Plants that run paired rolls or twin mixer shafts need both shafts driven in step from one motor. They need a twin-output worm gear speed reducer: one input at right angles to two parallel outputs, which turn against each other at the same speed. It bolts to a flat machined bed, drilled to suit, with 5/8 in bolts.

The motor, rolls and couplings already exist, so the shaft ends and output positions are fixed. The couplings carry torque only. Either output may run idle while the other carries its half of the power. The drive runs in both directions.

A second input shaft end, opposite the motor, is wanted for turning the rolls by hand. It must be guarded when unused. Fitters must be able to see the gear teeth, check the oil and drain it without taking the housing apart. The room is dusty and the air is still.

The reducer is built to order, about 25 a year. It is a middle-priced machine: buyers pay for long service, but not for special tooling spread over a few units.

| Item | Target or limit |
|---|---|
| Motor | 14.9 kW (20 hp) at 1,150 rpm |
| Output speed | 70 to 80 rpm, equal and opposite |
| Output axes | 304.8 mm apart, 330.2 mm above the bed, each ±0.2 mm |
| Output ends, same side | 2 1/2 in diameter, 5/8 in square key, for hubs 100 mm long |
| Input ends | 1 3/8 in diameter, 5/16 in square key, for hubs 55 mm long |
| Rotational play at each output, new | 0.2° at most |
| Foot | 750 × 370 mm at most |
| Mass without oil | 400 kg at most, lifted by hoist |
| Continuous full power, room at 30 °C | oil at 95 °C at most |

## Design

**What the motor and rolls ask for**

The motor gives 14,900 W / (2π × 1,150/60) = 124 N m. The outputs need a ratio between 14.4 and 16.4. Two worm starts and 31 wheel teeth give 15.5, so the outputs turn at 74.2 rpm. At an assumed 90 % efficiency each output delivers 124 × 15.5 × 0.9 / 2 = 865 N m.

Because one output may idle, any thrust balance between the two can disappear. The bearings must take the full thrust of one mesh.

**One worm under two wheels**

Two ordinary reducers in a row don't fit. With wheels 260 mm across on axes 304.8 mm apart, 44.8 mm is left for two walls, two worm bearings and a coupling.

One worm wheel with a pair of equal spur gears would also give opposite rotation. But its single mesh carries 1,730 N m, twice the tooth load, and its thrust never cancels. It also adds two gears.

I choose one long worm shaft with two threads, one under each wheel. One thread is right-handed and the other left-handed, so the outputs turn against each other and equal loads cancel the thrust.

The worm lies below the wheels, 152.4 mm under the outputs. Above them it would need a motor stand about 480 mm high and would depend on oil carried up by the wheels. Below, its threads dip about 14 mm into the sump.

**Tooth forces and a worm that would sag**

The teeth meet about 120.7 mm from the wheel axis. Each mesh therefore pushes 865 / 0.1207 = 7.2 kN along the worm. The worm's share of input torque gives 62 / 0.0317 = 2.0 kN across it. The flanks lean 25.7° in the axial section, so they push worm and wheel apart with 7.2 × tan 25.7° = 3.5 kN.

The end bearings are about 591 mm apart. On those alone, a 44 mm core with 3.5 kN at each mesh sags about 0.37 mm at the threads (F a²(3L − 4a) / 6EI, a = 143 mm). That would add 2 × 0.37 × tan 25.7° = 0.36 mm of play between the teeth, more than the 0.25 mm backlash itself. A needle bearing therefore holds the shaft midway between the wheels. The load points down into an open half seat on a pedestal; a light cap keeps the ring there.

**Letting the worm grow, and getting it out**

Two steep-angle tapered bearings, 40 × 90 mm, locate the worm at the input end. At the guard end a 45 × 100 mm ball bearing slides in its bore. A worm 40 K warmer than the housing grows 591 × 12×10⁻⁶ × 40 = 0.28 mm, and the bearing has 3 mm of room.

The tapered pair sits in a cartridge with a sleeve of nearly 100 mm outside diameter. The needle and ball bearings are 100 mm too, so the complete worm set slides through one size of bore. The needle ring's 80 mm bore passes over the 79 mm threads.

**Hard worm, bronze wheels**

The flanks slide at about 4.0 m/s (π × 0.0639 × 1,150/60 / cos 14.5°), which calls for bronze on hard, smooth steel. The worm is 31CrMoV9. It is turned, rough-threaded and stress-relieved, then its flanks are shaved. Nitriding, journal grinding and polishing follow.

The wheel rims are CuSn12, turned from cast tube. Their teeth are gashed and finished on five axes, which avoids a special hob for 25 sets a year.

Only the rim is bronze. It is shrunk on a C45 hub with 0.09 mm interference. Between a 20 °C shop and 100 °C oil, bronze outgrows steel by about 6×10⁻⁶ × 170 × 80 = 0.08 mm, so nearly all of the grip goes. Two 10 mm spring pins at 97 mm radius then carry the torque, 4.5 kN each, helped by six screws.

**Output shafts and their grease**

The shafts are heat-treated 42CrMo4, stepped from an 80 mm wheel seat to 70 mm bearing journals and the 63.5 mm extension. The largest circle left beside the extension's keyseat is 54.5 mm across, where 865 N m gives 27 MPa.

Each shaft runs in two 70 × 125 mm tapered bearings, which also take the 2.0 kN side thrust. They are greased. Spacers with a close-running flange keep the grease in and sump oil out.

**A housing split where the wheels go in**

Cast halves would need patterns for 25 units a year. A welded housing uses stock plate, with the thickest metal at the bearings: 12 mm side walls, 38 mm end walls at the worm seats and 63 × 95 mm bearing bars. All of it is S235.

Unsplit sides would take a finished wheel set only through openings wider than its 260 mm wheel, with the output bearings in loose covers. I split the housing at the output axes instead, so finished wheel sets lower straight into half bores. The wheels measure 565 mm over their tips. In a 750 mm foot that leaves room for worm bearings at the end walls, and the base comes to 675 × 330 mm.

The meshes lift the hood with 2 × 3.5 = 7 kN. Six M20 bolts hold the bars, four M12 bolts close the ends and two dowels line up the half bores. The dowels sit at unequal distances from the centre line, so the hood fits one way only.

Plates are laser- or flame-cut and the bars sawn. Each half is welded and stress-relieved, and its split is faced. The halves are then bolted together, reamed and bored. The worm seats and pedestal are bored in one pass, which needs stock on every seat.

**Bought parts**

Bearings, seals, keys, screws, dowels, eyebolts, packing washers, grease nipples and pipe fittings are catalogue items. So are the filter breather, the stand-pipe oil gauge and its drain cock.

**Order of assembly**

1. Build the worm with all its bearings on the bench. Slide it in from the input end, fit the pedestal cap, then the shims and retainers.
2. Shrink, pin and screw each rim to its hub. Press in the keyed shaft, then fit spacers and bearings.
3. Lower both wheel sets into mesh. Close the hood on joint compound, drive the dowels and tighten the bolts.
4. Grind the output shims. Their sum sets 0.1 mm end play; their difference centres the wheel on the worm. Fit the retainers with seals and nipples already in.
5. Add the guard, oil fittings, cover and breather. Pack the eyebolts until both eyes point along the housing. Fill with 13.2 litres of VG 460 polyglycol, run in under rising load, flush and refill.

**Check against the brief**

- Motor power: torsion gives 27 MPa at the output keyseat and 22 MPa at the input keyseat. Bending governs the worm: without the needle bearing its 43 mm necks would see about 100 MPa, reversing every turn. Its fatigue margin, notches included, must be worked out before release. Tooth wear and bearing life are to be tested.
- Output speed: met, 74.2 rpm, equal and opposite, in both directions.
- Output axes: drawn at 304.8 and 330.2 mm; the ±0.2 mm is to be tested on the bored housing.
- Shaft ends: met. Full diameter runs for 110 mm on the outputs and 63 mm on the inputs, with keyseats for the specified keys.
- Play: to be tested. Backlash of 0.25 mm plus 0.05 mm worm end play, at 128 mm radius, gives 0.13°; the output's own 0.1 mm end play adds about 0.01°.
- Foot: met, 675 × 330 mm. Its six 17.5 mm holes clear the 5/8 in (15.9 mm) bolts.
- Mass: about 350 kg by estimate, to be tested on the scale. Two eyebolts take the hoist; that lift is to be tested too. Screwed down bare, an eye can stop square to the pull of a two-leg sling, which could bend it, so packing washers under the shoulders bring both eyes into line with the sling. They take up half a turn of the M12 thread at most, 1.75 / 2 = 0.9 mm.
- Oil temperature: missed. About 1.5 kW becomes heat, and I estimate 70 K rise in still air, so 100 °C in a 30 °C room. Air moving at about 2 m/s should bring it under the limit; that is to be tested. As the room's air is still, the reducer needs its own electric fan blowing along the housing, sized by that test; it costs a power supply and regular cleaning. The model that follows doesn't have this fan; its size, bracket and guard must be worked out before release.
- Guarded spare end, tooth inspection and oil check: met. A closed tube reaches 5 mm past the shaft end, a 94 × 174 mm window opens over the teeth and the gauge glass spans the oil level.
- Draining: only partly met, as about 1 of the 13.2 litres stays behind.
- Dust: to be tested. Lip seals close the shaft exits. The housing draws in room air whenever it cools, and open air holes would let the dust in with it, so the breather has a 10 µm filter; its element needs changing. The oil gauge's lid still has an unfiltered 1.5 mm vent, which needs a filter or a line to the hood.
- Cost: not costed; parts and labour must be priced for 25 a year.

Some weak spots remain. The 14.5° lead angle doesn't lock the drive, so a hanging load needs a brake. The drain leaves about 10 mm of oil on the floor, roughly 1 litre; it needs a lower port or a suction hose. The holding-down hole under the drain cock needs a stud and nut. Changing a grease nipple means taking off its retainer.

design.py (build123d, millimetres) builds the pieces and their assembly, and ends with product, the parts list, where each made piece names the folder of its shop programs. Its other words: bodies: what moves as one, the first standing still; joins: how the copies of a body hold; joints: a tree, each at 0 in the pose drawn; holds_by: the pair that keeps a setting, or hand, or load; flexible: thin and springy; couples: gears, screws, belts and cables; order: each copy with the way it comes from, and how far; show: about six seconds of the product at work; stands: false if it is held, hung or bolted down; mounted: what a wall, door or bench holds; yearly: how many are made in a year; spec: the ratings, loads, sizes and flows of such a product; fills: oil, gas, sand, potting or vacuum in a vessel, not drawn. Part 1 of 2:

FILE: design.py
"""Twin-output worm gear reducer, 15.5 : 1, in a welded steel housing split at the outputs."""
from math import atan, cos, hypot, pi, radians, sin, sqrt, tan

from build123d import *


INCH = 25.4
SPLIT_Z, OUTPUT_Y, CENTRES = 13 * INCH, 6 * INCH, 6 * INCH
WORM_Z = SPLIT_Z - CENTRES
PITCH = {4: 0.7, 6: 1, 8: 1.25, 10: 1.5, 12: 1.75, 20: 2.5, 40: 1.5}
PIPE_1_8, PIPE_1_4, PIPE_3_4, PIPE_1 = 9.73, 13.16, 26.44, 33.25
PIPE_2 = 60.3  # straight 2 in pipe thread of the dry guard, which tightens on its end face
PITCH |= {PIPE_1_8: 0.907, PIPE_1_4: 1.337, PIPE_3_4: 1.814, PIPE_1: 2.309, PIPE_2: 2.209}

# Sump
BASE_W, BASE_L, BASE_T = 330, 675, 22
FOOT_X, FOOT_PITCH, FOOT_D = 135, 288, 17.5  # for 5/8 in holding-down bolts; under the cock a stud and nut
PILOT_X, PILOT_Y, PILOT_D = 146, 320, 10  # pilot holes for dowelling to the bed
INSIDE_X, WALL_T, RIB_W = 92, 12, 44
BAR_X, BAR_L, BAR_H = 155, 616, 95
BAR_T, WALL_X, WALL_H = BAR_X - INSIDE_X, INSIDE_X + WALL_T, SPLIT_Z - BAR_H - BASE_T
END_Y, END_SKIM, END_BAND = 325, 2, (-115, 91)  # the faced band, below and above the worm axis
END_T = 40
LEVEL_PORT, SPARE_PORT, GAUGE_PORT, DRAIN_PORT = (0, 158), (95, 68), (35, 88), (-200, 46)  # y, z
PAD_W, PAD_T = 50, 15  # round the drain
TEE_L, TEE_BRANCH, COCK_PLUG_Z, GAUGE_REACH, GAUGE_H = 44, 24, 26, 68, 236
FRONT_PORTS = [(LEVEL_PORT, PIPE_1_4)]
REAR_PORTS = [(SPARE_PORT, PIPE_1_4), (GAUGE_PORT, PIPE_1_4), (DRAIN_PORT, PIPE_1)]

# Joint between the halves
FLANGE_W, FLANGE_Y, FLANGE_ROW, LOWER_FLANGE_T, UPPER_FLANGE_T = 250, 352, 339, 13, 16
FLANGE_BOLT_X, FLANGE_M, FLANGE_CLEAR, SPOTFACE_D, SPOTFACE_DEPTH = (-62, 62), 12, 13.5, 24, 1
JOINT_PITCH, JOINT_INSET, JOINT_M, JOINT_CLEAR, JOINT_DEPTH, WASHER_T = 240, 26, 20, 22, 36, 4
DOWEL_X, DOWEL_D, DOWEL_L = (-108, -90), 10, 28  # guard end, input end: unequal, so the hood fits one way only

# Hood
HOOD_W, HOOD_Z, HOOD_T, HOOD_R = 216, 480, 8, 24
HOOD_H, HOOD_Y = HOOD_Z - SPLIT_Z, BAR_L / 2 + HOOD_T
EYE_Y, EYE_M = 247, 12
PACKING_D, PACKING_T = 24, 0.5  # under the eyebolts: chosen at assembly, up to half a turn of the thread
BOSS_D, BOSS_T = 40, 12  # pads under the eyebolts
COVER, COVER_T, COVER_GRID, COVER_M, COVER_CLEAR = (148, 228), 8, (122, 101, 2, 3), 8, 9
WINDOW, GASKET_T, GASKET_SQUEEZE = (94, 174, 12), 1, 0.2
BREATHER_PIPE, DRAIN_PIPE = (26.9, 21.7), (33.7, 27.3)  # outside, bore
BREATHER_L, COUPLING_L, DRAIN_L = 150, 40, 150
PIPE_THREAD_L, PIPE_ENGAGED = 20, 13
NAMEPLATE, NAMEPLATE_T, NAMEPLATE_Z, NAME_SCREWS, NAME_M = (122, 52, 3), 1.5, 428, [(-55, -5), (55, -5)], 4
RATING_PLATE, RATING_T, RATING_AT = (56, 24, 2), 0.5, (-254, 79)

# Worm gearing
STARTS, TEETH, MODULE, LEAD_ANGLE, PRESSURE_ANGLE, BACKLASH = 2, 31, 8, 14.5, 25, 0.25
AXIAL_MODULE = MODULE / cos(radians(LEAD_ANGLE))
LEAD = STARTS * pi * AXIAL_MODULE
WHEEL_PD = TEETH * AXIAL_MODULE
WORM_PD = STARTS * MODULE / sin(radians(LEAD_ANGLE))
FLANK = atan(tan(radians(PRESSURE_ANGLE)) / cos(radians(LEAD_ANGLE)))  # in the worm's axial section
WORM_OD, WORM_ROOT, WORM_L = 79, 44, 120
RIM_OD, RIM_BORE, RIM_W, RIM_CIRCLE = 260, 170, 56, 194
ROOT_R, CROWN = 2.4, 0.05  # the flanks are eased toward both faces, so that oil is drawn in
HUB_BORE, HUB_D, HUB_L, HUB_FLANGE_D, HUB_FLANGE_T = 80, 125, 100, 215, 12
COLLAR_D, COLLAR_L = 90, 10  # on the shaft: the hub is pressed up to it
HUB_END = (HUB_L + COLLAR_L) / 2
HUB_STOP = HUB_END - HUB_L
RIM_WASHER_T, PIN_D, PIN_L = 2.2, 10, 30
RIM_PINS = [(-RIM_CIRCLE / 2, 0), (RIM_CIRCLE / 2, 0)]  # carry the torque when the warm bronze has lost its shrink
SHRINK, PRESS, BEARING_FIT, WORM_FIT = 0.09, 0.04, 0.03, 0.02  # interference of rim, hub, output cones, worm bearings
KEY_W, KEY_H, KEY_L, KEY_IN_SHAFT, KEY_IN_HUB = 22, 14, 80, 9, 5.4  # DIN 6885 for an 80 shaft

# Bearings (ISO 355: bore, outside, width, cone, cup) and seals (ISO 6194: bore, outside, width)
OUT_BEARING, WORM_BEARING = (70, 125, 33.25, 31, 27), (40, 90, 25.25, 23, 17)
OUT_SEAL, WORM_SEAL, SEAL_SINK = (65, 85, 10), (38, 55, 8), 0.5
OUT_END_PLAY, WORM_END_PLAY = 0.1, 0.05  # cold, set with the shims

# The worm is located by a tapered pair in a cartridge at the input end and grows freely through its other two bearings.
# All three have one outside diameter, so the worm is built on the bench and slides in and out complete
WORM_BORE, FLOAT_BORE, FLOAT_W, FLOAT_BALL, FLOAT_ROOM = 100, 45, 25, 17.5, 3
CLIP_GROOVE_D, CLIP_GROOVE_W, CLIP_T = 42.5, 1.85, 1.75  # DIN 471 for a 45 shaft
CARTRIDGE_T, CARTRIDGE_PLAY, CARTRIDGE_LIP, ABUTMENT_D = 10, 0.02, 6, 78
OIL_GROOVE_W, OIL_GROOVE_DEPTH, OIL_HOLE_D = 8, 2.5, 6
NUT_M, NUT_W, NUT_RELIEF_D, NUT_RELIEF_W = 40, 13, 37.7, 3
STEADY_BORE, STEADY_W, STEADY_PLAY, PEDESTAL_W = 80, 30, 0.04, 144
CAP_W, CAP_H, CAP_LIP_D, CAP_PLAY, CAP_SCREW_X = 40, 62, 92, 0.1, (-61, 61)

# Retainers, from the face that sits on the shim
RETAINER_T, SHIM_T, SPIGOT_PLAY = 12, 1, 0.05
SCREWS, SCREW_M, SCREW_CLEAR, SCREW_DEPTH = 6, 10, 11, 21
OUT_RETAINER_D, OUT_CIRCLE, OUT_BOSS_D, OUT_NOSE_D, OPEN_H, BLIND_H = 192, 158, 128, 100, 23, 18
WORM_RETAINER_D, WORM_CIRCLE, WORM_BOSS_D, WORM_RETAINER_H = 152, 124, 92, 25
OUT_SPIGOT, OUT_RECESS_D, OUT_RECESS_Z, WORM_SPIGOT, GUARD_SEAT, GUARD_RELIEF = 14, 112, 9, 8, 9, 4
INPUT_H, INPUT_SPIGOT, INPUT_RECESS_Z, SEAL_BACK_D = WORM_RETAINER_H - CARTRIDGE_T, 22, 3, 48
OUT_SEAL_Z = OPEN_H - OUT_SEAL[2] - SEAL_SINK
GUARD_SEAL_Z, INPUT_SEAL_Z = (mouth - WORM_SEAL[2] - SEAL_SINK for mouth in (GUARD_SEAT, INPUT_H))
NIPPLE_M, NIPPLE_ANGLE, NIPPLE_DEPTH = 6, 30, 8
GUARD_L, GUARD_BORE, GUARD_END_T, GUARD_THREAD_L = 90, 52.5, 3, 25

# Shafts, from their middles
OUT_D, OUT_END, OUT_L, OUT_KEY, OUT_KEY_L = 2.5 * INCH, 300, 114, 5 / 8 * INCH, 108
IN_D, IN_END, IN_L, IN_KEY, IN_KEY_L = 1.375 * INCH, 420, 65, 5 / 16 * INCH, 60
OUT_SHOULDER = BAR_X + SHIM_T - OUT_SPIGOT - OUT_BEARING[2] - OUT_END_PLAY / 2
OUT_TAIL = OUT_SHOULDER + OUT_BEARING[2]
WHEEL_SEAT_END = HUB_END - 2  # inside the hub, so that the spacer bears on the hub alone
PAIR_Y = END_Y + CARTRIDGE_T + SHIM_T - INPUT_SPIGOT - WORM_BEARING[2] - WORM_END_PLAY / 2  # where the two cones meet
PAIR_SHOULDER, NUT_Y = PAIR_Y - WORM_BEARING[3], PAIR_Y + WORM_BEARING[3]
NUT_THREAD_END = NUT_Y + NUT_W + 2
NUT_RELIEF = (NUT_Y - NUT_RELIEF_W + 0.5, NUT_Y + 0.5)
OIL_HOLES_Y = (PAIR_Y, PAIR_Y + WORM_BEARING[2] + 5)  # between the cups, and outside the outer one
SPIGOT_OIL_Z = OIL_HOLES_Y[1] - END_Y - CARTRIDGE_T - SHIM_T
FLOAT_SHOULDER = END_Y + SHIM_T - WORM_SPIGOT - FLOAT_ROOM - FLOAT_W
CLIP_Y = FLOAT_SHOULDER + FLOAT_W
FLOAT_END = CLIP_Y + 6
PAIR_BODY_D, FLOAT_BODY_D, NECK_D, NECK_L = 50, 56, 43, 34
SPACER_D, BAFFLE_T, BAFFLE_GAP, BAFFLE_PROUD = 90, 14, 0.3, 2
RACE_L = 40  # of the steady bearing's needles
LEAD_IN, WORM_LEAD_IN = 2, 3  # for the seals' lips
CENTRE_D = 9  # mouth of the 60 degree centre holes
KEYSEAT_ANGLES = (-5 * 360 / TEETH, 2 * 360 / TEETH)  # from upright, with a tooth of each wheel in mesh

ON_FLOOR = (Align.CENTER, Align.CENTER, Align.MIN)
CUT = Mode.SUBTRACT


def disc(d, z0, z1, mode=Mode.ADD):
    with Locations((0, 0, min(z0, z1))):
        Cylinder(d / 2, abs(z1 - z0), align=ON_FLOOR, mode=mode)


def taper(d0, d1, z0, z1):
    with Locations((0, 0, z0)):
        Cone(d0 / 2, d1 / 2, z1 - z0, align=ON_FLOOR)


def half_section(*points):
    """A closed outline of (radius, z) points in a plane through the axis."""
    with BuildSketch(Plane.XZ) as section:
        with BuildLine():
            Polyline(*points, close=True)
        make_face()
    return section.sketch


def hexagon(flats, plane):
    with BuildSketch(plane) as section:
        RegularPolygon(flats / 2, 6, major_radius=False)
    return section.sketch


def rims(part, *places):
    """The circular edges at these (diameter, z) places."""
    return [e for e in part.edges().filter_by(GeomType.CIRCLE) for d, z in places
            if abs(e.radius - d / 2) < 0.01 and (e.arc_center - Vector(0, 0, z)).length < 0.01]


def tapped(d, depth):
    Hole(d / 2, depth)
    Hole((d - PITCH[d]) / 2, depth + 3 * PITCH[d])


def screw_circle(d):
    return PolarLocations(d / 2, SCREWS, start_angle=90)


def keyseat_floor(d, key):
    return sqrt(d ** 2 - key ** 2) / 2 - key / 2  # ANSI B17.1: half the key deep at the sides


def keyseat(floor, width, length, z):
    with BuildSketch(Plane.YZ.offset(floor)) as slot:
        with Locations((0, z)):
            SlotOverall(length, width, rotation=90)
    return slot.sketch


def centre_holes(z0, z1):
    with Locations(Pos(0, 0, z0), Pos(0, 0, z1) * Rot(180, 0, 0)):
        Cone(CENTRE_D / 2, 0, CENTRE_D / 2 / tan(radians(30)), align=ON_FLOOR, mode=CUT)


# ---- Housing: plates and bars, fillet-welded all round

def make_base_plate():
    with BuildPart() as plate:
        Box(BASE_W, BASE_L, BASE_T, align=ON_FLOOR)
        fillet(plate.edges().filter_by(Axis.Z), 5)
        with GridLocations(2 * FOOT_X, FOOT_PITCH, 2, 3):
            Hole(FOOT_D / 2)
        with Locations((-PILOT_X, PILOT_Y), (PILOT_X, -PILOT_Y)):
            Hole(PILOT_D / 2)
    return plate.part


def make_side_wall(ports):
    with BuildPart() as wall:
        Box(BAR_L, WALL_H, WALL_T, align=(Align.CENTER, Align.MIN, Align.MIN))
        for (y, z), d in ports:
            with Locations((y, z - BASE_T)):
                Hole(d / 2)
    return wall.part


def make_front_wall():
    return make_side_wall(FRONT_PORTS)


def make_rear_wall():
    return make_side_wall(REAR_PORTS)


def make_drain_pad():
    with BuildPart() as pad:
        with BuildSketch():
            Rectangle(PAD_W, DRAIN_PORT[1] - BASE_T + PAD_W / 2, align=(Align.CENTER, Align.MIN))
            fillet(vertices().group_by(Axis.Y)[-1], PAD_W / 2 - 1)
        extrude(amount=PAD_T)
        with Locations((0, DRAIN_PORT[1] - BASE_T)):
            Hole(PIPE_1 / 2)
    return pad.part


def make_end_wall():
    with BuildPart() as wall:
        with Locations((0, BASE_T - WORM_Z, END_SKIM)):
            Box(2 * INSIDE_X, SPLIT_Z - BASE_T, END_T, align=(Align.CENTER, Align.MIN, Align.MAX))
        with Locations((0, sum(END_BAND) / 2)):
            Box(2 * INSIDE_X, END_BAND[1] - END_BAND[0], END_SKIM, align=ON_FLOOR, mode=CUT)
        Hole(WORM_BORE / 2)  # H7 seat of the cartridge, or of the 6309 outer ring, which slides in it
        with screw_circle(WORM_CIRCLE):
            tapped(SCREW_M, SCREW_DEPTH)
    return wall.part


def make_pedestal():
    """The mesh pushes the worm down into this half seat. Narrower than the sump, so that the oil passes on both sides."""
    with BuildPart() as pedestal:
        Box(PEDESTAL_W, WORM_Z - BASE_T, STEADY_W, align=(Align.CENTER, Align.MAX, Align.CENTER))
        Hole(WORM_BORE / 2)  # H7 seat of the RNA 4914 ring
        with Locations([Pos(x, 0) * Rot(-90, 0, 0) for x in CAP_SCREW_X]):
            tapped(SCREW_M, SCREW_DEPTH)
    return pedestal.part


def make_pedestal_cap():
    """Its two lips keep the needle ring in place without pinching it."""
    with BuildPart() as cap:
        Box(PEDESTAL_W, CAP_H, CAP_W, align=(Align.CENTER, Align.MIN, Align.CENTER))
        Hole(CAP_LIP_D / 2)
        Cylinder((WORM_BORE + CAP_PLAY) / 2, STEADY_W + 2 * CAP_PLAY, mode=CUT)
        with Locations([Pos(x, 0) * Rot(90, 0, 0) for x in CAP_SCREW_X]):
            Hole(SCREW_CLEAR / 2)
    return cap.part


def make_rib():
    with BuildPart() as rib:
        Box(RIB_W, WALL_H, WALL_T, align=Align.MIN)
    return rib.part


def make_bar(side):
    """Half of both output bearing seats: side is 1 above the split, -1 below it."""
    with BuildPart() as bar:
        with Locations((0, side * BAR_H / 2, -BAR_T / 2)):
            Box(BAR_L, BAR_H, BAR_T)
        with GridLocations(2 * OUTPUT_Y, 0, 2, 1):
            Hole(OUT_BEARING[1] / 2)  # H7 seat of the 32214 cup
            with screw_circle(OUT_CIRCLE):
                tapped(SCREW_M, SCREW_DEPTH)
        with Locations(Pos(0, 0, -JOINT_INSET) * Rot(90 * side, 0, 0)):
            with GridLocations(JOINT_PITCH, 0, 3, 1):
                if side > 0:
                    Hole(JOINT_CLEAR / 2)
                else:
                    tapped(JOINT_M, JOINT_DEPTH)
    return bar.part


def make_lower_bar():
    return make_bar(-1)


def make_upper_bar():
    return make_bar(1)


def flange_row(*across, z=0):
    return [(x, FLANGE_ROW - BAR_L / 2, z) for x in across]


def make_flange(thickness, notch_w, notch_y, hole, dowel_x):
    """Notched round the end of the housing, so that its ears butt on the bearing bars."""
    with BuildPart() as flange:
        with BuildSketch():
            Rectangle(FLANGE_W, FLANGE_Y - BAR_L / 2, align=(Align.CENTER, Align.MIN))
            Rectangle(notch_w, 2 * notch_y - BAR_L, mode=CUT)
        extrude(amount=thickness)
        with Locations(flange_row(*FLANGE_BOLT_X)):
            Hole(hole / 2)
        with Locations(flange_row(dowel_x)):
            Hole(DOWEL_D / 2)  # H7, reamed through both halves together
    return flange.part


def make_lower_flange(dowel_x=DOWEL_X[0]):
    return make_flange(LOWER_FLANGE_T, 2 * INSIDE_X, END_Y + END_SKIM, FLANGE_M, dowel_x)


def make_upper_flange(dowel_x=DOWEL_X[0]):
    plate = make_flange(UPPER_FLANGE_T, HOOD_W, HOOD_Y, FLANGE_CLEAR, dowel_x)
    with BuildPart() as flange:
        add(plate)
        with Locations(flange_row(*FLANGE_BOLT_X, z=UPPER_FLANGE_T)):
            Hole(SPOTFACE_D / 2, SPOTFACE_DEPTH)
    return flange.part


def make_lower_input_flange():
    return make_lower_flange(DOWEL_X[1])


def make_upper_input_flange():
    plate = make_upper_flange(DOWEL_X[1])
    with BuildPart() as flange:
        add(plate)
        with Locations(flange_row(0)):
            Hole(FLANGE_M / 2)  # a flange bolt screwed in here jacks the hood off
    return flange.part


def make_hood():
    with BuildPart() as hood:
        with BuildSketch(Plane.YZ):
            RectangleRounded(2 * HOOD_Y, 2 * HOOD_H, HOOD_R + HOOD_T)
            RectangleRounded(BAR_L, 2 * (HOOD_H - HOOD_T), HOOD_R, mode=CUT)
        extrude(amount=HOOD_W / 2, both=True)
        split(bisect_by=Plane.XY)
        with BuildSketch(Plane.XY.offset(HOOD_H)):
            RectangleRounded(*WINDOW)
            with GridLocations(*COVER_GRID):
                Circle(COVER_M / 2)
            with GridLocations(0, 2 * EYE_Y, 1, 2):
                Circle(EYE_M / 2)
        extrude(amount=-HOOD_T, mode=CUT)
        with Locations(Plane.XZ.offset(HOOD_Y) * Pos(0, NAMEPLATE_Z - SPLIT_Z)), Locations(NAME_SCREWS):
            Hole(NAME_M / 2, HOOD_T)
    return hood.part


def make_hood_side():
    with BuildPart() as side:
        with BuildSketch() as outline:
            Rectangle(BAR_L, HOOD_H - HOOD_T - BAR_H, align=(Align.CENTER, Align.MIN))
            fillet(outline.vertices().group_by(Axis.Y)[-1], HOOD_R)
        extrude(amount=HOOD_T)
    return side.part


def make_eye_boss():
    with BuildPart() as boss:
        disc(BOSS_D, 0, BOSS_T)
        Hole(EYE_M / 2)
    return boss.part


def make_cover():
    with BuildPart() as cover:
        with BuildSketch():
            RectangleRounded(*COVER, 3)
        extrude(amount=COVER_T)
        with GridLocations(*COVER_GRID):
            Hole(COVER_CLEAR / 2)
        Hole(PIPE_3_4 / 2)
    return cover.part


def make_gasket():
    with BuildPart() as gasket:
        with BuildSketch():
            RectangleRounded(*COVER, 3)
            RectangleRounded(*WINDOW, mode=CUT)
        extrude(amount=GASKET_T)
        with GridLocations(*COVER_GRID):
            Hole(COVER_CLEAR / 2)
    return gasket.part


def make_nameplate():
    with BuildPart() as plate:
        with BuildSketch():
            RectangleRounded(*NAMEPLATE)
        extrude(amount=NAMEPLATE_T)
        with Locations(NAME_SCREWS):
            Hole(4.5 / 2)
    return plate.part


def make_rating_plate():
    with BuildPart() as plate:
        with BuildSketch():
            RectangleRounded(*RATING_PLATE)
        extrude(amount=RATING_T)
    return plate.part


# ---- Retainers, shims and guard

def make_output_retainer(is_open):
    spigot_d = OUT_BEARING[1] - SPIGOT_PLAY
    with BuildPart() as retainer:
        disc(OUT_RETAINER_D, 0, RETAINER_T)
        disc(spigot_d, -OUT_SPIGOT, 0)
        if is_open:
            taper(OUT_BOSS_D, OUT_NOSE_D, RETAINER_T, OPEN_H)
            fillet(rims(retainer, (OUT_BOSS_D, RETAINER_T), (OUT_NOSE_D, OPEN_H)), 8)
            disc(OUT_SEAL[1], OUT_SEAL_Z, OPEN_H, CUT)  # H8 seat of the lip seal
            Hole(OUT_SEAL[0] / 2 + 3)
            chamfer(rims(retainer, (OUT_SEAL[1], OPEN_H)), 1)
        else:
            disc(OUT_BOSS_D, RETAINER_T, BLIND_H)
            fillet(rims(retainer, (OUT_BOSS_D, BLIND_H)), 4)
            fillet(rims(retainer, (OUT_BOSS_D, RETAINER_T)), 1.5)
        fillet(rims(retainer, (OUT_RETAINER_D, RETAINER_T)), 2)
        chamfer(rims(retainer, (spigot_d, -OUT_SPIGOT)), 1)
        disc(OUT_RECESS_D, -OUT_SPIGOT, OUT_RECESS_Z, CUT)  # grease room
        with screw_circle(OUT_CIRCLE):
            Hole(SCREW_CLEAR / 2)
        with Locations(NIPPLE_SEAT):
            Hole(NIPPLE_M / 2, NIPPLE_DEPTH)
            Hole((NIPPLE_M - PITCH[NIPPLE_M]) / 2, (OUT_RETAINER_D - OUT_RECESS_D) / 2 + 1)
    return retainer.part


def make_open_retainer():
    return make_output_retainer(True)


def make_blind_retainer():
    return make_output_retainer(False)


def make_worm_retainer():
    spigot_d = WORM_BORE - SPIGOT_PLAY
    with BuildPart() as retainer:
        disc(WORM_RETAINER_D, 0, RETAINER_T)
        disc(WORM_BOSS_D, RETAINER_T, WORM_RETAINER_H)
        disc(spigot_d, -WORM_SPIGOT, 0)
        fillet(rims(retainer, (WORM_RETAINER_D, RETAINER_T), (WORM_BOSS_D, RETAINER_T), (WORM_BOSS_D, WORM_RETAINER_H)), 2)
        disc(WORM_BORE - 16, -WORM_SPIGOT, -3, CUT)  # clears the end of the journal
        Hole(SEAL_BACK_D / 2)
        disc(WORM_SEAL[1], GUARD_SEAL_Z, GUARD_SEAT, CUT)  # H8 seat of the lip seal
        disc(PIPE_2, GUARD_SEAT, WORM_RETAINER_H, CUT)
        disc(PIPE_2 + 1, GUARD_SEAT, GUARD_SEAT + GUARD_RELIEF, CUT)
        chamfer(rims(retainer, (spigot_d, -WORM_SPIGOT), (WORM_SEAL[1], GUARD_SEAT)), 0.8)
        with screw_circle(WORM_CIRCLE):
            Hole(SCREW_CLEAR / 2)
    return retainer.part


def oil_hole(z):
    with Locations(Pos(0, 0, z) * Rot(90, 0, 0)):
        disc(OIL_HOLE_D, 0, WORM_BORE / 2, CUT)


def make_cartridge():
    """Carries the 31308 pair. The groove, fitted underneath, leads sump oil to the outer bearing and the seal."""
    sleeve_d, floor = WORM_BORE - CARTRIDGE_PLAY, PAIR_Y - WORM_BEARING[2] - WORM_END_PLAY / 2 - END_Y
    nose, groove_end = floor - CARTRIDGE_LIP, OIL_HOLES_Y[1] - END_Y + OIL_GROOVE_W / 2
    groove = Rot(0, 0, -90) * keyseat(WORM_BORE / 2 - OIL_GROOVE_DEPTH, OIL_GROOVE_W, 2 * (groove_end - nose), nose)
    with BuildPart() as cartridge:
        disc(WORM_RETAINER_D, 0, CARTRIDGE_T)
        disc(sleeve_d, nose, 0)
        Hole(ABUTMENT_D / 2)
        disc(WORM_BEARING[1], floor, CARTRIDGE_T, CUT)  # H7 seat of both cups
        chamfer(rims(cartridge, (sleeve_d, nose), (WORM_BEARING[1], CARTRIDGE_T)), 1)
        extrude(groove, OIL_GROOVE_DEPTH, mode=CUT)
        for y in OIL_HOLES_Y:
            oil_hole(y - END_Y)
        with screw_circle(WORM_CIRCLE):
            Hole(SCREW_CLEAR / 2)
    return cartridge.part


def make_input_retainer():
    spigot_d = WORM_BEARING[1] - SPIGOT_PLAY
    with BuildPart() as retainer:
        disc(WORM_RETAINER_D, 0, RETAINER_T)
        disc(WORM_BOSS_D, RETAINER_T, INPUT_H)
        disc(spigot_d, -INPUT_SPIGOT, 0)
        fillet(rims(retainer, (WORM_RETAINER_D, RETAINER_T), (WORM_BOSS_D, INPUT_H)), 2)
        disc(ABUTMENT_D, -INPUT_SPIGOT, INPUT_RECESS_Z, CUT)  # room for the lock nut
        Hole(SEAL_BACK_D / 2)
        disc(WORM_SEAL[1], INPUT_SEAL_Z, INPUT_H, CUT)  # H8 seat of the lip seal
        chamfer(rims(retainer, (spigot_d, -INPUT_SPIGOT), (WORM_SEAL[1], INPUT_H)), 0.8)
        oil_hole(SPIGOT_OIL_Z)
        with screw_circle(WORM_CIRCLE):
            Hole(SCREW_CLEAR / 2)
    return retainer.part


def make_shim(d, bore, circle):
    """Drawn at its nominal thickness: each is ground at assembly, to set the end play and to centre the wheel."""
    with BuildPart() as shim:
        disc(d, 0, SHIM_T)
        Hole(bore / 2 + 0.5)
        with screw_circle(circle):
            Hole(SCREW_CLEAR / 2)
    return shim.part


def make_output_shim():
    return make_shim(OUT_RETAINER_D, OUT_BEARING[1], OUT_CIRCLE)


def make_worm_shim():
    return make_shim(WORM_RETAINER_D, WORM_BORE, WORM_CIRCLE)


def make_tube(d, bore, length):
    with BuildPart() as tube:
        disc(d, 0, length)
        Hole(bore / 2)
    return tube.part


def make_guard_tube():
    with BuildPart() as tube:
        disc(PIPE_2, 0, GUARD_L)
        Hole(GUARD_BORE / 2)
        chamfer(rims(tube, (PIPE_2, 0)), 1.5)
    return tube.part


def make_guard_end():
    with BuildPart() as end:
        disc(PIPE_2 - 2, 0, GUARD_END_T)  # leaves a corner for the weld
    return end.part


# ---- Gearing

def make_spacer():
    """Its flange runs close in the bearing bore: it keeps the grease in the bearing and flings the oil off."""
    baffle = INSIDE_X - BAFFLE_PROUD - HUB_END
    with BuildPart() as spacer:
        disc(SPACER_D, 0, OUT_SHOULDER - HUB_END)
        disc(OUT_BEARING[1] - 2 * BAFFLE_GAP, baffle, baffle + BAFFLE_T)
        Hole(OUT_BEARING[0] / 2)
        chamfer(rims(spacer, (OUT_BEARING[0], 0), (OUT_BEARING[0], OUT_SHOULDER - HUB_END)), 1.5)
    return spacer.part


def make_output_shaft():
    journal_d, seat_d, step = OUT_BEARING[0] + BEARING_FIT, HUB_BORE + PRESS, OUT_END - OUT_L
    with BuildPart() as shaft:
        disc(seat_d, HUB_STOP, WHEEL_SEAT_END)
        disc(COLLAR_D, -HUB_END, HUB_STOP)
        Cylinder(journal_d / 2, 2 * OUT_TAIL)  # n6 seats of the spacers and the 32214 cones
        disc(OUT_SEAL[0], OUT_TAIL, step)
        disc(OUT_D, step, OUT_END)  # keyed shaft 2 1/2 in, for a 5/8 in square key
        chamfer(rims(shaft, (OUT_D, OUT_END), (journal_d, OUT_TAIL), (journal_d, -OUT_TAIL)), 1.5)
        taper(OUT_SEAL[0], OUT_D, step, step + LEAD_IN)
        chamfer(rims(shaft, (seat_d, WHEEL_SEAT_END)), 1.5)
        centre_holes(-OUT_TAIL, OUT_END)
        extrude(keyseat(keyseat_floor(OUT_D, OUT_KEY), OUT_KEY, 2 * OUT_KEY_L, OUT_END), OUT_KEY, mode=CUT)
        extrude(keyseat(HUB_BORE / 2 - KEY_IN_SHAFT, KEY_W, KEY_L, 0), KEY_H, mode=CUT)
    return shaft.part


def groove_width(d):
    """Axial width of the worm's groove at a diameter."""
    return LEAD / STARTS / 2 + (d - WORM_PD) * tan(FLANK)


def worm_groove(lefthand):
    """One turn of the groove."""
    root, top = WORM_ROOT, WORM_OD + 2
    section = half_section((root / 2, -groove_width(root) / 2), (top / 2, -groove_width(top) / 2),
                           (top / 2, groove_width(top) / 2), (root / 2, groove_width(root) / 2))
    with BuildPart() as groove:
        with BuildLine():
            Helix(LEAD, LEAD, WORM_PD / 2, lefthand=lefthand)
        sweep(section, is_frenet=True)
    return groove.part


def worm_half(body_d, shoulder):
    """From the needle race out to one end, without the bearing seat."""
    step, flank, race_d = IN_END - IN_L, (WORM_OD - NECK_D) / 2, STEADY_BORE - STEADY_PLAY
    near, far, rise = OUTPUT_Y - WORM_L / 2, OUTPUT_Y + WORM_L / 2, body_d - NECK_D
    with BuildPart() as half:
        revolve(half_section(
            (0, 0), (race_d / 2, 0), (race_d / 2, RACE_L / 2), (NECK_D / 2, near - NECK_L),
            (NECK_D / 2, near), (WORM_OD / 2, near + flank), (WORM_OD / 2, far - flank), (NECK_D / 2, far),
            (NECK_D / 2, far + NECK_L), (body_d / 2, far + NECK_L + rise), (body_d / 2, shoulder), (0, shoulder)), Axis.Z)
        disc(WORM_SEAL[0], shoulder, step - WORM_LEAD_IN)
        taper(WORM_SEAL[0], IN_D, step - WORM_LEAD_IN, step)
        disc(IN_D, step, IN_END)  # keyed shaft 1 3/8 in, for a 5/16 in square key
        chamfer(rims(half, (IN_D, IN_END)), 1.5)
    return half.part


def make_worm_blank():
    pair_d, float_d = WORM_BEARING[0] + WORM_FIT, FLOAT_BORE + WORM_FIT
    halves = [worm_half(PAIR_BODY_D, PAIR_SHOULDER), Rot(180, 0, 0) * worm_half(FLOAT_BODY_D, FLOAT_SHOULDER)]
    with BuildPart() as blank:
        add(halves)
        disc(pair_d, PAIR_SHOULDER, NUT_Y)  # m5 seat of the two 31308 cones
        disc(NUT_M, NUT_Y, NUT_THREAD_END - 1)  # KM 8 thread
        taper(NUT_M, WORM_SEAL[0], NUT_THREAD_END - 1, NUT_THREAD_END)
        disc(float_d, -FLOAT_END, -FLOAT_SHOULDER)  # m5 seat of the 6309
        chamfer(rims(blank, (float_d, -FLOAT_END)), 1)
        for d, ends in ((NUT_RELIEF_D, NUT_RELIEF), (CLIP_GROOVE_D, (-CLIP_Y - CLIP_GROOVE_W, -CLIP_Y))):
            disc(WORM_OD, *ends, CUT)
            disc(d, *ends)
        centre_holes(-IN_END, IN_END)
    return blank.part


def make_worm_shaft():
    """A right-hand and a left-hand thread: the outputs turn against each other and the thrusts cancel."""
    blank, grooves = make_worm_blank(), {OUTPUT_Y: worm_groove(False), -OUTPUT_Y: worm_groove(True)}
    with BuildPart() as shaft:
        add(blank)
        for middle, groove in grooves.items():
            for start in range(STARTS):
                for turn in (-1.5, -0.5, 0.5):
                    with Locations(Pos(0, 0, middle + turn * LEAD) * Rot(0, 0, start * 360 / STARTS)):
                        add(groove, mode=CUT)
        for end in (-IN_END, IN_END):
            extrude(keyseat(keyseat_floor(IN_D, IN_KEY), IN_KEY, 2 * IN_KEY_L, end), IN_KEY, mode=CUT)
    return shaft.part


def thread_room(r):
    """Half the axial room for the worm's thread at its radius r, with backlash and a rounded tip clearance."""
    centre = WORM_PD / 2 + 1.25 * MODULE - ROOT_R
    straight = min(r, centre + ROOT_R * sin(FLANK))
    half = (LEAD / STARTS - groove_width(2 * straight) + BACKLASH) / 2
    return half if r == straight else half - ROOT_R * cos(FLANK) + sqrt(abs(ROOT_R ** 2 - (r - centre) ** 2))


def wheel_flank(z, side, hand):
    """One flank at height z, from root to tip: the edge of what the thread sweeps as the wheel rolls on it."""
    root, pitch_r = CENTRES - sqrt((WORM_PD / 2 + 1.25 * MODULE) ** 2 - z ** 2), WHEEL_PD / 2

    def swept(r, x):
        aside, rise = sqrt(abs(r ** 2 - x ** 2)), CENTRES - x
        across = thread_room(hypot(rise, z)) + side * hand * LEAD * atan(z / rise) / (2 * pi) + CROWN * (2 * z / RIM_W) ** 2
        return across / pitch_r + abs(atan(aside / x) - aside / pitch_r)

    radii = [root + (RIM_OD / 2 + 1.5 - root) * (k / 10) ** 2 for k in range(11)]
    angles = [side * max(swept(r, root + (r - root) * k / 200) for k in range(201)) for r in radii]
    return [(r * cos(a), r * sin(a)) for r, a in zip(radii, angles)]


def tooth_gap(hand):
    """Wraps round the worm, so that each tooth bears along a line."""
    with BuildPart() as gap:
        for z in [(RIM_W + 1) * k / 12 for k in range(-6, 7)]:
            left, right = wheel_flank(z, 1, hand), wheel_flank(z, -1, hand)
            with BuildSketch(Plane.XY.offset(z)):
                with BuildLine():
                    Spline(*left)
                    Spline(*right)
                    Line(left[0], right[0])
                    Line(left[-1], right[-1])
                make_face()
        loft()
    return gap.part


def make_rim_blank():
    with BuildPart() as blank:
        Cylinder(RIM_OD / 2, RIM_W)
        Hole(RIM_BORE / 2)
        chamfer(rims(blank, (RIM_OD, RIM_W / 2), (RIM_OD, -RIM_W / 2)), 4)
        chamfer(rims(blank, (RIM_BORE, RIM_W / 2), (RIM_BORE, -RIM_W / 2)), 1.5)
        Torus(CENTRES, WORM_PD / 2 - MODULE, mode=CUT)  # the throat
    return blank.part


def make_rim(hand):
    blank, gap = make_rim_blank(), tooth_gap(hand)
    with BuildPart() as rim:
        add(blank)
        with PolarLocations(0, TEETH):
            add(gap, mode=CUT)
        with Locations((0, 0, RIM_W / 2)), screw_circle(RIM_CIRCLE):
            tapped(SCREW_M, SCREW_DEPTH)
        with Locations(RIM_PINS):
            Hole(PIN_D / 2)  # through, so that the pins can be driven out
    return rim.part


def make_right_hand_wheel():
    return make_rim(1)


def make_left_hand_wheel():
    return make_rim(-1)


def make_wheel_hub():
    seat_d, back = RIM_BORE + SHRINK, RIM_W / 2 + HUB_FLANGE_T
    with BuildPart() as hub:
        disc(HUB_D, HUB_STOP, HUB_END)
        Cylinder(seat_d / 2, RIM_W)
        disc(HUB_FLANGE_D, RIM_W / 2, back)
        Hole(HUB_BORE / 2)
        fillet(rims(hub, (HUB_D, -RIM_W / 2), (HUB_D, back)), 3)
        ends = [(d, z) for d in (HUB_D, HUB_BORE) for z in (HUB_STOP, HUB_END)]
        chamfer(rims(hub, (seat_d, -RIM_W / 2), (HUB_FLANGE_D, back), *ends), 1)
        with screw_circle(RIM_CIRCLE):
            Hole(SCREW_CLEAR / 2)
        with Locations(RIM_PINS):
            Hole(PIN_D / 2)
        Box(HUB_BORE / 2 + KEY_IN_HUB, KEY_W, 2 * HUB_END, align=(Align.MIN, Align.CENTER, Align.CENTER), mode=CUT)
    return hub.part


# ---- Bought parts

def raceway(bearing):
    """Radii of a cup's raceway at its wide and its narrow end."""
    bore, outside = bearing[:2]
    return outside / 2 - (outside - bore) / 14, outside / 2 - (outside - bore) / 5


def make_cone(bearing):
    (bore, outside, width, cone_w, cup_w), (wide, narrow) = bearing, raceway(bearing)
    rib = (bore + outside) / 4
    with BuildPart() as cone:  # with its rollers as one ring
        revolve(half_section((bore / 2 + 1.5, 0), (rib, 0), (wide - 0.03, width - cup_w), (narrow - 0.03, width - 0.5),
                             (rib - 5, cone_w), (bore / 2, cone_w), (bore / 2, 1.5)), Axis.Z)
    return cone.part


def make_cup(bearing):
    (_, outside, width, _, cup_w), (wide, narrow) = bearing, raceway(bearing)
    with BuildPart() as cup:
        revolve(half_section((wide, width - cup_w), (outside / 2, width - cup_w), (outside / 2, width),
                             (narrow, width), (narrow, width - 0.5)), Axis.Z)
    return cup.part


def make_inner_ring():
    with BuildPart() as ring:  # with its balls as one ring
        disc(62, 0, FLOAT_W)
        with Locations((0, 0, FLOAT_W / 2)):
            Torus((WORM_BORE + FLOAT_BORE) / 4, FLOAT_BALL / 2)
        Hole(FLOAT_BORE / 2)
        chamfer(rims(ring, (FLOAT_BORE, 0), (FLOAT_BORE, FLOAT_W)), 1.5)
    return ring.part


def make_outer_ring():
    with BuildPart() as ring:
        disc(WORM_BORE, 0, FLOAT_W)
        Hole(83 / 2)
        with Locations((0, 0, FLOAT_W / 2)):
            Torus((WORM_BORE + FLOAT_BORE) / 4, FLOAT_BALL / 2 + 0.1, mode=CUT)
        chamfer(rims(ring, (WORM_BORE, 0), (WORM_BORE, FLOAT_W)), 1.5)
    return ring.part


def make_seal(bore, outside, width):
    lip, case = bore / 2, outside / 2
    with BuildPart() as seal:  # as fitted, without garter spring and dust lip
        revolve(half_section((case, 0), (case, width), (lip + 1, width), (lip, 3), (lip, 1), (lip + 2.5, 1),
                             (lip + 2.5, width - 2), (case - 2, width - 2), (case - 2, 0)), Axis.Z)
    return seal.part


def make_wheel_key():
    with BuildPart() as key:
        extrude(keyseat(0, KEY_W, KEY_L, 0), KEY_H)
    return key.part


def hex_head(flats, height):
    with BuildPart() as head:
        extrude(hexagon(flats, Plane.XY), height)
        revolve(half_section((0, 0), (flats * 0.6, 0), (flats * 0.6, height - flats * 0.06), (flats * 0.48, height),
                             (0, height)), Axis.Z, mode=Mode.INTERSECT)
    return head.part


def make_bolt(d, length):
    head = hex_head(*{8: (13, 5.3), 10: (16, 6.4), 12: (18, 7.5), 20: (30, 12.5)}[d])  # ISO 4017
    with BuildPart() as bolt:
        add(head)
        disc(d, -length, 0)
    return bolt.part


def make_lock_nut():
    with BuildPart() as nut:  # without its locking screw
        disc(47, 0, NUT_W)  # the nose clears the bearing's cage
        disc(58, 3, NUT_W)
        Hole(NUT_M / 2)
        with PolarLocations(29, 4):
            Box(5, 6, NUT_W, align=ON_FLOOR, mode=CUT)
    return nut.part


def make_circlip():
    with BuildPart() as clip:  # without its lugs
        disc(52, 0, CLIP_T)
        Hole(CLIP_GROOVE_D / 2)
        Box(52, 5, CLIP_T, align=(Align.MIN, Align.CENTER, Align.MIN), mode=CUT)
    return clip.part


def make_lock_washer(d, outside, thickness):
    with BuildPart() as washer:  # pressed flat
        disc(outside, 0, thickness)
        Hole(d / 2 + 0.1)
        Box(outside, 1, thickness, align=Align.MIN, mode=CUT)
    return washer.part


def make_dowel():
    with BuildPart() as dowel:
        disc(DOWEL_D, 0, DOWEL_L)
        chamfer(dowel.edges().filter_by(GeomType.CIRCLE), 1)
    return dowel.part


def make_spring_pin():
    with BuildPart() as pin:  # as fitted: 10.5 across before it is driven in
        disc(PIN_D, 0, PIN_L)
        chamfer(pin.edges().filter_by(GeomType.CIRCLE), 1)
        Hole(PIN_D / 2 - 2)
        Box(PIN_D, 0.5, PIN_L, align=Align.MIN, mode=CUT)
    return pin.part


def make_plate_screw():
    with BuildPart() as screw:
        disc(8, 0, 3.1)
        fillet(rims(screw, (8, 3.1)), 1.7)
        disc(NAME_M, -8, 0)
    return screw.part


def make_eyebolt():
    with BuildPart() as eye:
        revolve(half_section((0, 0), (12, 0), (12, 4), (9, 8), (9, 17), (0, 17)), Axis.Z)
        with Locations(Pos(0, 0, 38) * Rot(90, 0, 0)):
            Torus(20, 5.5)
        disc(EYE_M, -20, 0)
    return eye.part


def make_grease_nipple():
    with BuildPart() as head:
        revolve(half_section((0, 0), (2.4, 0), (2.4, 6), (3.25, 7.5), (3.25, 8.5), (2, 10.5), (0, 10.5)), Axis.Z)
    with BuildPart() as nipple:
        extrude(hexagon(9, Plane.XY), 7)
        with Locations(Pos(0, 0, 4.5) * Rot(0, -45, 0)):
            add(head.part)
        disc(NIPPLE_M, -5.5, 0)
    return nipple.part


def make_plug():
    with BuildPart() as plug:
        disc(PIPE_1_4, -10, 3)
        Box(9.5, 9.5, 11, align=ON_FLOOR)
    return plug.part


def make_pipe(d, bore, thread_d, length):
    with BuildPart() as pipe:
        disc(thread_d, 0, length)
        disc(d, PIPE_THREAD_L, length - PIPE_THREAD_L)
        Hole(bore / 2)
        chamfer(rims(pipe, (thread_d, 0), (thread_d, length)), 1.2)
    return pipe.part


def make_breather_pipe():
    return make_pipe(*BREATHER_PIPE, PIPE_3_4, BREATHER_L)


def make_drain_pipe():
    return make_pipe(*DRAIN_PIPE, PIPE_1, DRAIN_L)


def make_coupling():
    return make_tube(33.5, PIPE_3_4, COUPLING_L)


def make_breather():
    with BuildPart() as vent:  # with its filter element as one ring
        disc(60, 8, 48)
        fillet(rims(vent, (60, 48)), 3)
        disc(56, 8, 46, CUT)  # the cap is open underneath, where the air enters
        disc(40, 8, 46)  # element
        extrude(hexagon(32, Plane.XY.offset(-3)), 11)
        disc(PIPE_3_4, -PIPE_THREAD_L, -3)
        disc(14, -PIPE_THREAD_L, 42, CUT)
    return vent.part


def make_drain_cap():
    with BuildPart() as cap:
        disc(42, 0, 28)
        fillet(rims(cap, (42, 28)), 5)
        disc(PIPE_1, 0, PIPE_THREAD_L, CUT)
    return cap.part


def make_gauge_tee():
    with BuildPart() as tee:
        with Locations((0, 0, 10)):
            Box(20, 20, TEE_L - 10, align=ON_FLOOR)
        chamfer(tee.edges().filter_by(Axis.Z), 2)
        disc(PIPE_1_4, -10, 10)
        Hole(4)
        disc(PIPE_1_4, TEE_L - 11, TEE_L, CUT)
        with Locations(COCK_SEAT):
            Hole(PIPE_1_8 / 2, 8)
    return tee.part


def make_oil_gauge():
    with BuildPart() as gauge:
        disc(PIPE_1_4, -9, 0)
        disc(18, 0, GAUGE_REACH)
        disc(24, 10, 16)
        extrude(hexagon(26, Plane.XY.offset(16)), 18)  # union nut
        extrude(hexagon(19, Plane.XY.offset(34)), 10)
        extrude(hexagon(20, GAUGE_FOOT.offset(GAUGE_H - 18)), 7)
        with Locations(GAUGE_FOOT):
            Box(22, 22, 22)  # elbow
            disc(16, 0, GAUGE_H)
            disc(20, GAUGE_H - 11, GAUGE_H - 4)
            disc(20, GAUGE_H - 2, GAUGE_H)  # vented lid
            disc(9, -5, GAUGE_H - 2, CUT)
            disc(13, 6, GAUGE_H - 8, CUT)
            with Locations((8, 0, GAUGE_H / 2)):
                Box(12, 8, GAUGE_H - 50, mode=CUT)  # window in the guard
            with Locations((0, 0, GAUGE_H - 3)):
                Cylinder(0.75, 20, rotation=(0, 90, 0), mode=CUT)
        disc(8, -9, GAUGE_REACH, CUT)
    return gauge.part


def make_gauge_glass():
    return make_tube(13, 9, GAUGE_H - 14)


def make_drain_cock():
    with BuildPart() as cock:
        disc(PIPE_1_8, -6, 58)
        extrude(hexagon(14, Plane.XY.offset(4)), 8)
        disc(14, 38, 42)
        disc(15, 46, 60)  # spout
        with Locations((0, 0, COCK_PLUG_Z)):
            Sphere(10)
            Cylinder(7, 22, rotation=(90, 0, 0))
            Cylinder(4.5, 22, rotation=(90, 0, 0), mode=CUT)
        Hole(2.5)
    return cock.part


def make_cock_plug():
    with BuildPart() as plug:
        Cylinder(8.96 / 2, 22)
        disc(11, -15, -11)
        disc(11, 11, 13)
        with Locations((0, 0, 13)):
            Box(4, 22, 8, align=ON_FLOOR)
        fillet(plug.edges().filter_by(Axis.X).group_by(Axis.Z)[-1], 3)
        Cylinder(2.5, 10, rotation=(90, 0, 0), mode=CUT)
    return plug.part

# ---- Places: z of each frame points out of the housing
BOTH = [Rot(0, 0, 180), Rot(0, 0, 0)]
SIDEWAYS, ENDWAYS = Plane.YZ.location, Rot(0, 0, 90) * Plane.YZ.location
SIDES = [turn * Pos(BAR_X, 0, SPLIT_Z) * SIDEWAYS for turn in BOTH]  # output side, gauge side
ENDS = [turn * Pos(0, END_Y, WORM_Z) * ENDWAYS for turn in BOTH]  # guard end, input end
OUT_SEATS = [side * Pos(k * OUTPUT_Y, 0, SHIM_T) * Rot(0, 0, 90 - k * NIPPLE_ANGLE) for side in SIDES for k in (1, -1)]
WORM_SEATS = [ENDS[0] * Pos(0, 0, SHIM_T), ENDS[1] * Pos(0, 0, CARTRIDGE_T + SHIM_T)]
NIPPLE_SEAT = Pos(OUT_RETAINER_D / 2, 0, RETAINER_T / 2) * Rot(0, 90, 0)
STEADY = Pos(0, 0, WORM_Z) * ENDWAYS
WORM, CAP_SCREWS = STEADY * Rot(0, 0, 90), [Pos(x, 0, WORM_Z + CAP_H) for x in CAP_SCREW_X]
OUTPUTS = [Pos(0, y, SPLIT_Z) * Rot(angle, -90, 0) for y, angle in zip((-OUTPUT_Y, OUTPUT_Y), KEYSEAT_ANGLES)]
RIM_SCREWS = [output * Pos(0, 0, RIM_W / 2 + HUB_FLANGE_T) * p for output in OUTPUTS for p in screw_circle(RIM_CIRCLE)]
FLIPS = [Rot(0, 0, 0), Rot(180, 0, 0)]
OUT_BEARINGS = [output * flip * Pos(0, 0, OUT_SHOULDER) for flip in FLIPS for output in OUTPUTS]
WORM_BEARINGS = [WORM * Pos(0, 0, PAIR_Y) * flip for flip in reversed(FLIPS)]  # face to face
FLOAT_SEAT = ENDS[0] * Pos(0, 0, FLOAT_SHOULDER - END_Y)
FLANGE_SEATS = [turn * Pos(0, BAR_L / 2, SPLIT_Z) for turn in BOTH]
FLANGE_BOLTS = [seat * Pos(at) for seat in FLANGE_SEATS for at in flange_row(*FLANGE_BOLT_X, z=UPPER_FLANGE_T - SPOTFACE_DEPTH)]
JOINT_BOLTS = [Pos(0, 0, SPLIT_Z + BAR_H) * p for p in GridLocations(2 * (BAR_X - JOINT_INSET), JOINT_PITCH, 2, 3)]
COVER_Z = HOOD_Z + GASKET_T - GASKET_SQUEEZE
COUPLING_Z = COVER_Z + BREATHER_L - PIPE_ENGAGED
NAME_SEAT = Plane.XZ.offset(HOOD_Y) * Pos(0, NAMEPLATE_Z)
TEE_SEAT, DRAIN_SEAT = Pos(WALL_X, *GAUGE_PORT) * SIDEWAYS, Pos(WALL_X, *DRAIN_PORT) * SIDEWAYS
GAUGE_SEAT, GAUGE_FOOT = TEE_SEAT * Pos(0, 0, TEE_L), Plane((0, 0, GAUGE_REACH), x_dir=(1, 0, 0), z_dir=(0, 1, 0))
COCK_SEAT = Pos(-10, 0, TEE_BRANCH) * Rot(0, -90, 0)
COCK_PLUG = TEE_SEAT * COCK_SEAT * Pos(0, 0, COCK_PLUG_Z) * Rot(-90, 0, 90)

if __name__ == "__main__":
    end_wall, rib, lower_bar, upper_bar = make_end_wall(), make_rib(), make_lower_bar(), make_upper_bar()
    hood_side, eye_boss = make_hood_side(), make_eye_boss()
    output_shaft, hub, spacer, key = make_output_shaft(), make_wheel_hub(), make_spacer(), make_wheel_key()
    open_retainer, blind_retainer, washer = make_open_retainer(), make_blind_retainer(), make_lock_washer(SCREW_M, 18.1, RIM_WASHER_T)
    output_shim, worm_shim, screw, joint_bolt = make_output_shim(), make_worm_shim(), make_bolt(SCREW_M, 30), make_bolt(JOINT_M, 130)
    assembly = Compound(children=[
        Location() * make_base_plate(),  # Base plate-1
        Pos(-WALL_X, 0, BASE_T) * SIDEWAYS * make_front_wall(),  # Front wall-1
        Pos(INSIDE_X, 0, BASE_T) * SIDEWAYS * make_rear_wall(),  # Rear wall-1
        Pos(WALL_X, DRAIN_PORT[0], BASE_T) * SIDEWAYS * make_drain_pad(),  # Drain pad-1
        *[end * end_wall for end in ENDS],  # End wall
        *[side * lower_bar for side in SIDES],  # Lower bar
        *[turn * Pos(WALL_X, y + WALL_T / 2, BASE_T) * Rot(90, 0, 0) * rib for turn in BOTH for y in (-OUTPUT_Y, OUTPUT_Y)],  # Rib
        FLANGE_SEATS[0] * Pos(0, 0, -LOWER_FLANGE_T) * make_lower_flange(),  # Lower flange-1
        FLANGE_SEATS[1] * Pos(0, 0, -LOWER_FLANGE_T) * make_lower_input_flange(),  # Lower input flange-1
        *[side * upper_bar for side in SIDES],  # Upper bar
        *[turn * Pos(INSIDE_X, 0, SPLIT_Z + BAR_H) * SIDEWAYS * hood_side for turn in BOTH],  # Hood side
        Pos(0, 0, SPLIT_Z) * make_hood(),  # Hood-1
        FLANGE_SEATS[0] * make_upper_flange(),  # Upper flange-1
        FLANGE_SEATS[1] * make_upper_input_flange(),  # Upper input flange-1
        *[turn * Pos(0, EYE_Y, HOOD_Z - HOOD_T - BOSS_T) * eye_boss for turn in BOTH],  # Eye boss
        STEADY * make_pedestal(),  # Pedestal-1
        STEADY * Pos(0, 0, -STEADY_W / 2) * make_tube(WORM_BORE, STEADY_BORE, STEADY_W),  # Steady bearing-1
        STEADY * make_pedestal_cap(),  # Pedestal cap-1
        *[place * washer for place in CAP_SCREWS],  # Pedestal lock washer
        *[place * Pos(0, 0, RIM_WASHER_T) * make_bolt(SCREW_M, 80) for place in CAP_SCREWS],  # Pedestal screw
        WORM * make_worm_shaft(),  # Worm shaft-1
        *[place * make_cone(WORM_BEARING) for place in WORM_BEARINGS],  # Worm bearing cone
        *[place * make_cup(WORM_BEARING) for place in WORM_BEARINGS],  # Worm bearing cup
        WORM * Pos(0, 0, NUT_Y) * make_lock_nut(),  # Lock nut-1
        ENDS[1] * make_cartridge(),  # Cartridge-1
        FLOAT_SEAT * make_inner_ring(),  # Floating bearing inner ring-1
        FLOAT_SEAT * make_outer_ring(),  # Floating bearing outer ring-1
        FLOAT_SEAT * Pos(0, 0, FLOAT_W) * make_circlip(),  # Circlip-1
        *[output * output_shaft for output in OUTPUTS],  # Output shaft
        *[output * Pos(HUB_BORE / 2 - KEY_IN_SHAFT, 0) * key for output in OUTPUTS],  # Wheel key
        *[output * hub for output in OUTPUTS],  # Wheel hub
        OUTPUTS[0] * make_left_hand_wheel(),  # Left-hand wheel-1
        OUTPUTS[1] * make_right_hand_wheel(),  # Right-hand wheel-1
        *[output * Pos(*at, (RIM_W - PIN_L) / 2) * make_spring_pin() for output in OUTPUTS for at in RIM_PINS],  # Spring pin
        *[place * washer for place in RIM_SCREWS],  # Rim lock washer
        *[place * Pos(0, 0, RIM_WASHER_T) * screw for place in RIM_SCREWS],  # Rim screw
        *[output * flip * Pos(0, 0, HUB_END) * spacer for flip in FLIPS for output in OUTPUTS],  # Spacer
        *[place * make_cone(OUT_BEARING) for place in OUT_BEARINGS],  # Output bearing cone
        *[place * make_cup(OUT_BEARING) for place in OUT_BEARINGS],  # Output bearing cup
        *[turn * Pos(x, FLANGE_ROW, SPLIT_Z + UPPER_FLANGE_T - DOWEL_L) * make_dowel() for turn, x in zip(BOTH, DOWEL_X)],  # Dowel
        *[place * make_lock_washer(JOINT_M, 33.6, WASHER_T) for place in JOINT_BOLTS],  # Lock washer
        *[place * Pos(0, 0, WASHER_T) * joint_bolt for place in JOINT_BOLTS],  # Joint bolt
        *[place * make_bolt(FLANGE_M, 30) for place in FLANGE_BOLTS],  # Flange bolt
        *[seat * Pos(0, 0, -SHIM_T) * output_shim for seat in OUT_SEATS],  # Output shim
        *[seat * Pos(0, 0, -SHIM_T) * worm_shim for seat in WORM_SEATS],  # Worm shim
        *[seat * open_retainer for seat in OUT_SEATS[:2]],  # Open retainer
        *[seat * blind_retainer for seat in OUT_SEATS[2:]],  # Blind retainer
        WORM_SEATS[0] * make_worm_retainer(),  # Worm retainer-1
        WORM_SEATS[1] * make_input_retainer(),  # Input retainer-1
        *[seat * Pos(0, 0, OUT_SEAL_Z) * make_seal(*OUT_SEAL) for seat in OUT_SEATS[:2]],  # Output seal
        *[seat * Pos(0, 0, z) * make_seal(*WORM_SEAL) for seat, z in zip(WORM_SEATS, (GUARD_SEAL_Z, INPUT_SEAL_Z))],  # Worm seal
        *[seat * Pos(0, 0, RETAINER_T) * p * screw for seat in OUT_SEATS for p in screw_circle(OUT_CIRCLE)],  # Retainer screw
        *[WORM_SEATS[0] * Pos(0, 0, RETAINER_T) * p * screw for p in screw_circle(WORM_CIRCLE)],  # Retainer screw
        *[WORM_SEATS[1] * Pos(0, 0, RETAINER_T) * p * make_bolt(SCREW_M, 40) for p in screw_circle(WORM_CIRCLE)],  # Cartridge screw
        *[seat * NIPPLE_SEAT * make_grease_nipple() for seat in OUT_SEATS],  # Grease nipple
        WORM_SEATS[0] * Pos(0, 0, GUARD_SEAT) * make_guard_tube(),  # Guard tube-1
        WORM_SEATS[0] * Pos(0, 0, GUARD_SEAT + GUARD_L) * make_guard_end(),  # Guard end-1
        Pos(0, 0, HOOD_Z) * make_gasket(),  # Gasket-1
        Pos(0, 0, COVER_Z) * make_cover(),  # Cover-1
        *[Pos(0, 0, COVER_Z + COVER_T) * p * make_bolt(COVER_M, 20) for p in GridLocations(*COVER_GRID)],  # Cover screw
        Pos(0, 0, COVER_Z) * make_breather_pipe(),  # Breather pipe-1
        Pos(0, 0, COUPLING_Z) * make_coupling(),  # Pipe coupling-1
        Pos(0, 0, COUPLING_Z + COUPLING_L + PIPE_THREAD_L - PIPE_ENGAGED) * make_breather(),  # Breather-1
        *[Pos(0, y, HOOD_Z) * make_tube(PACKING_D, EYE_M + 0.2, PACKING_T) for y in (-EYE_Y, EYE_Y)],  # Packing washer
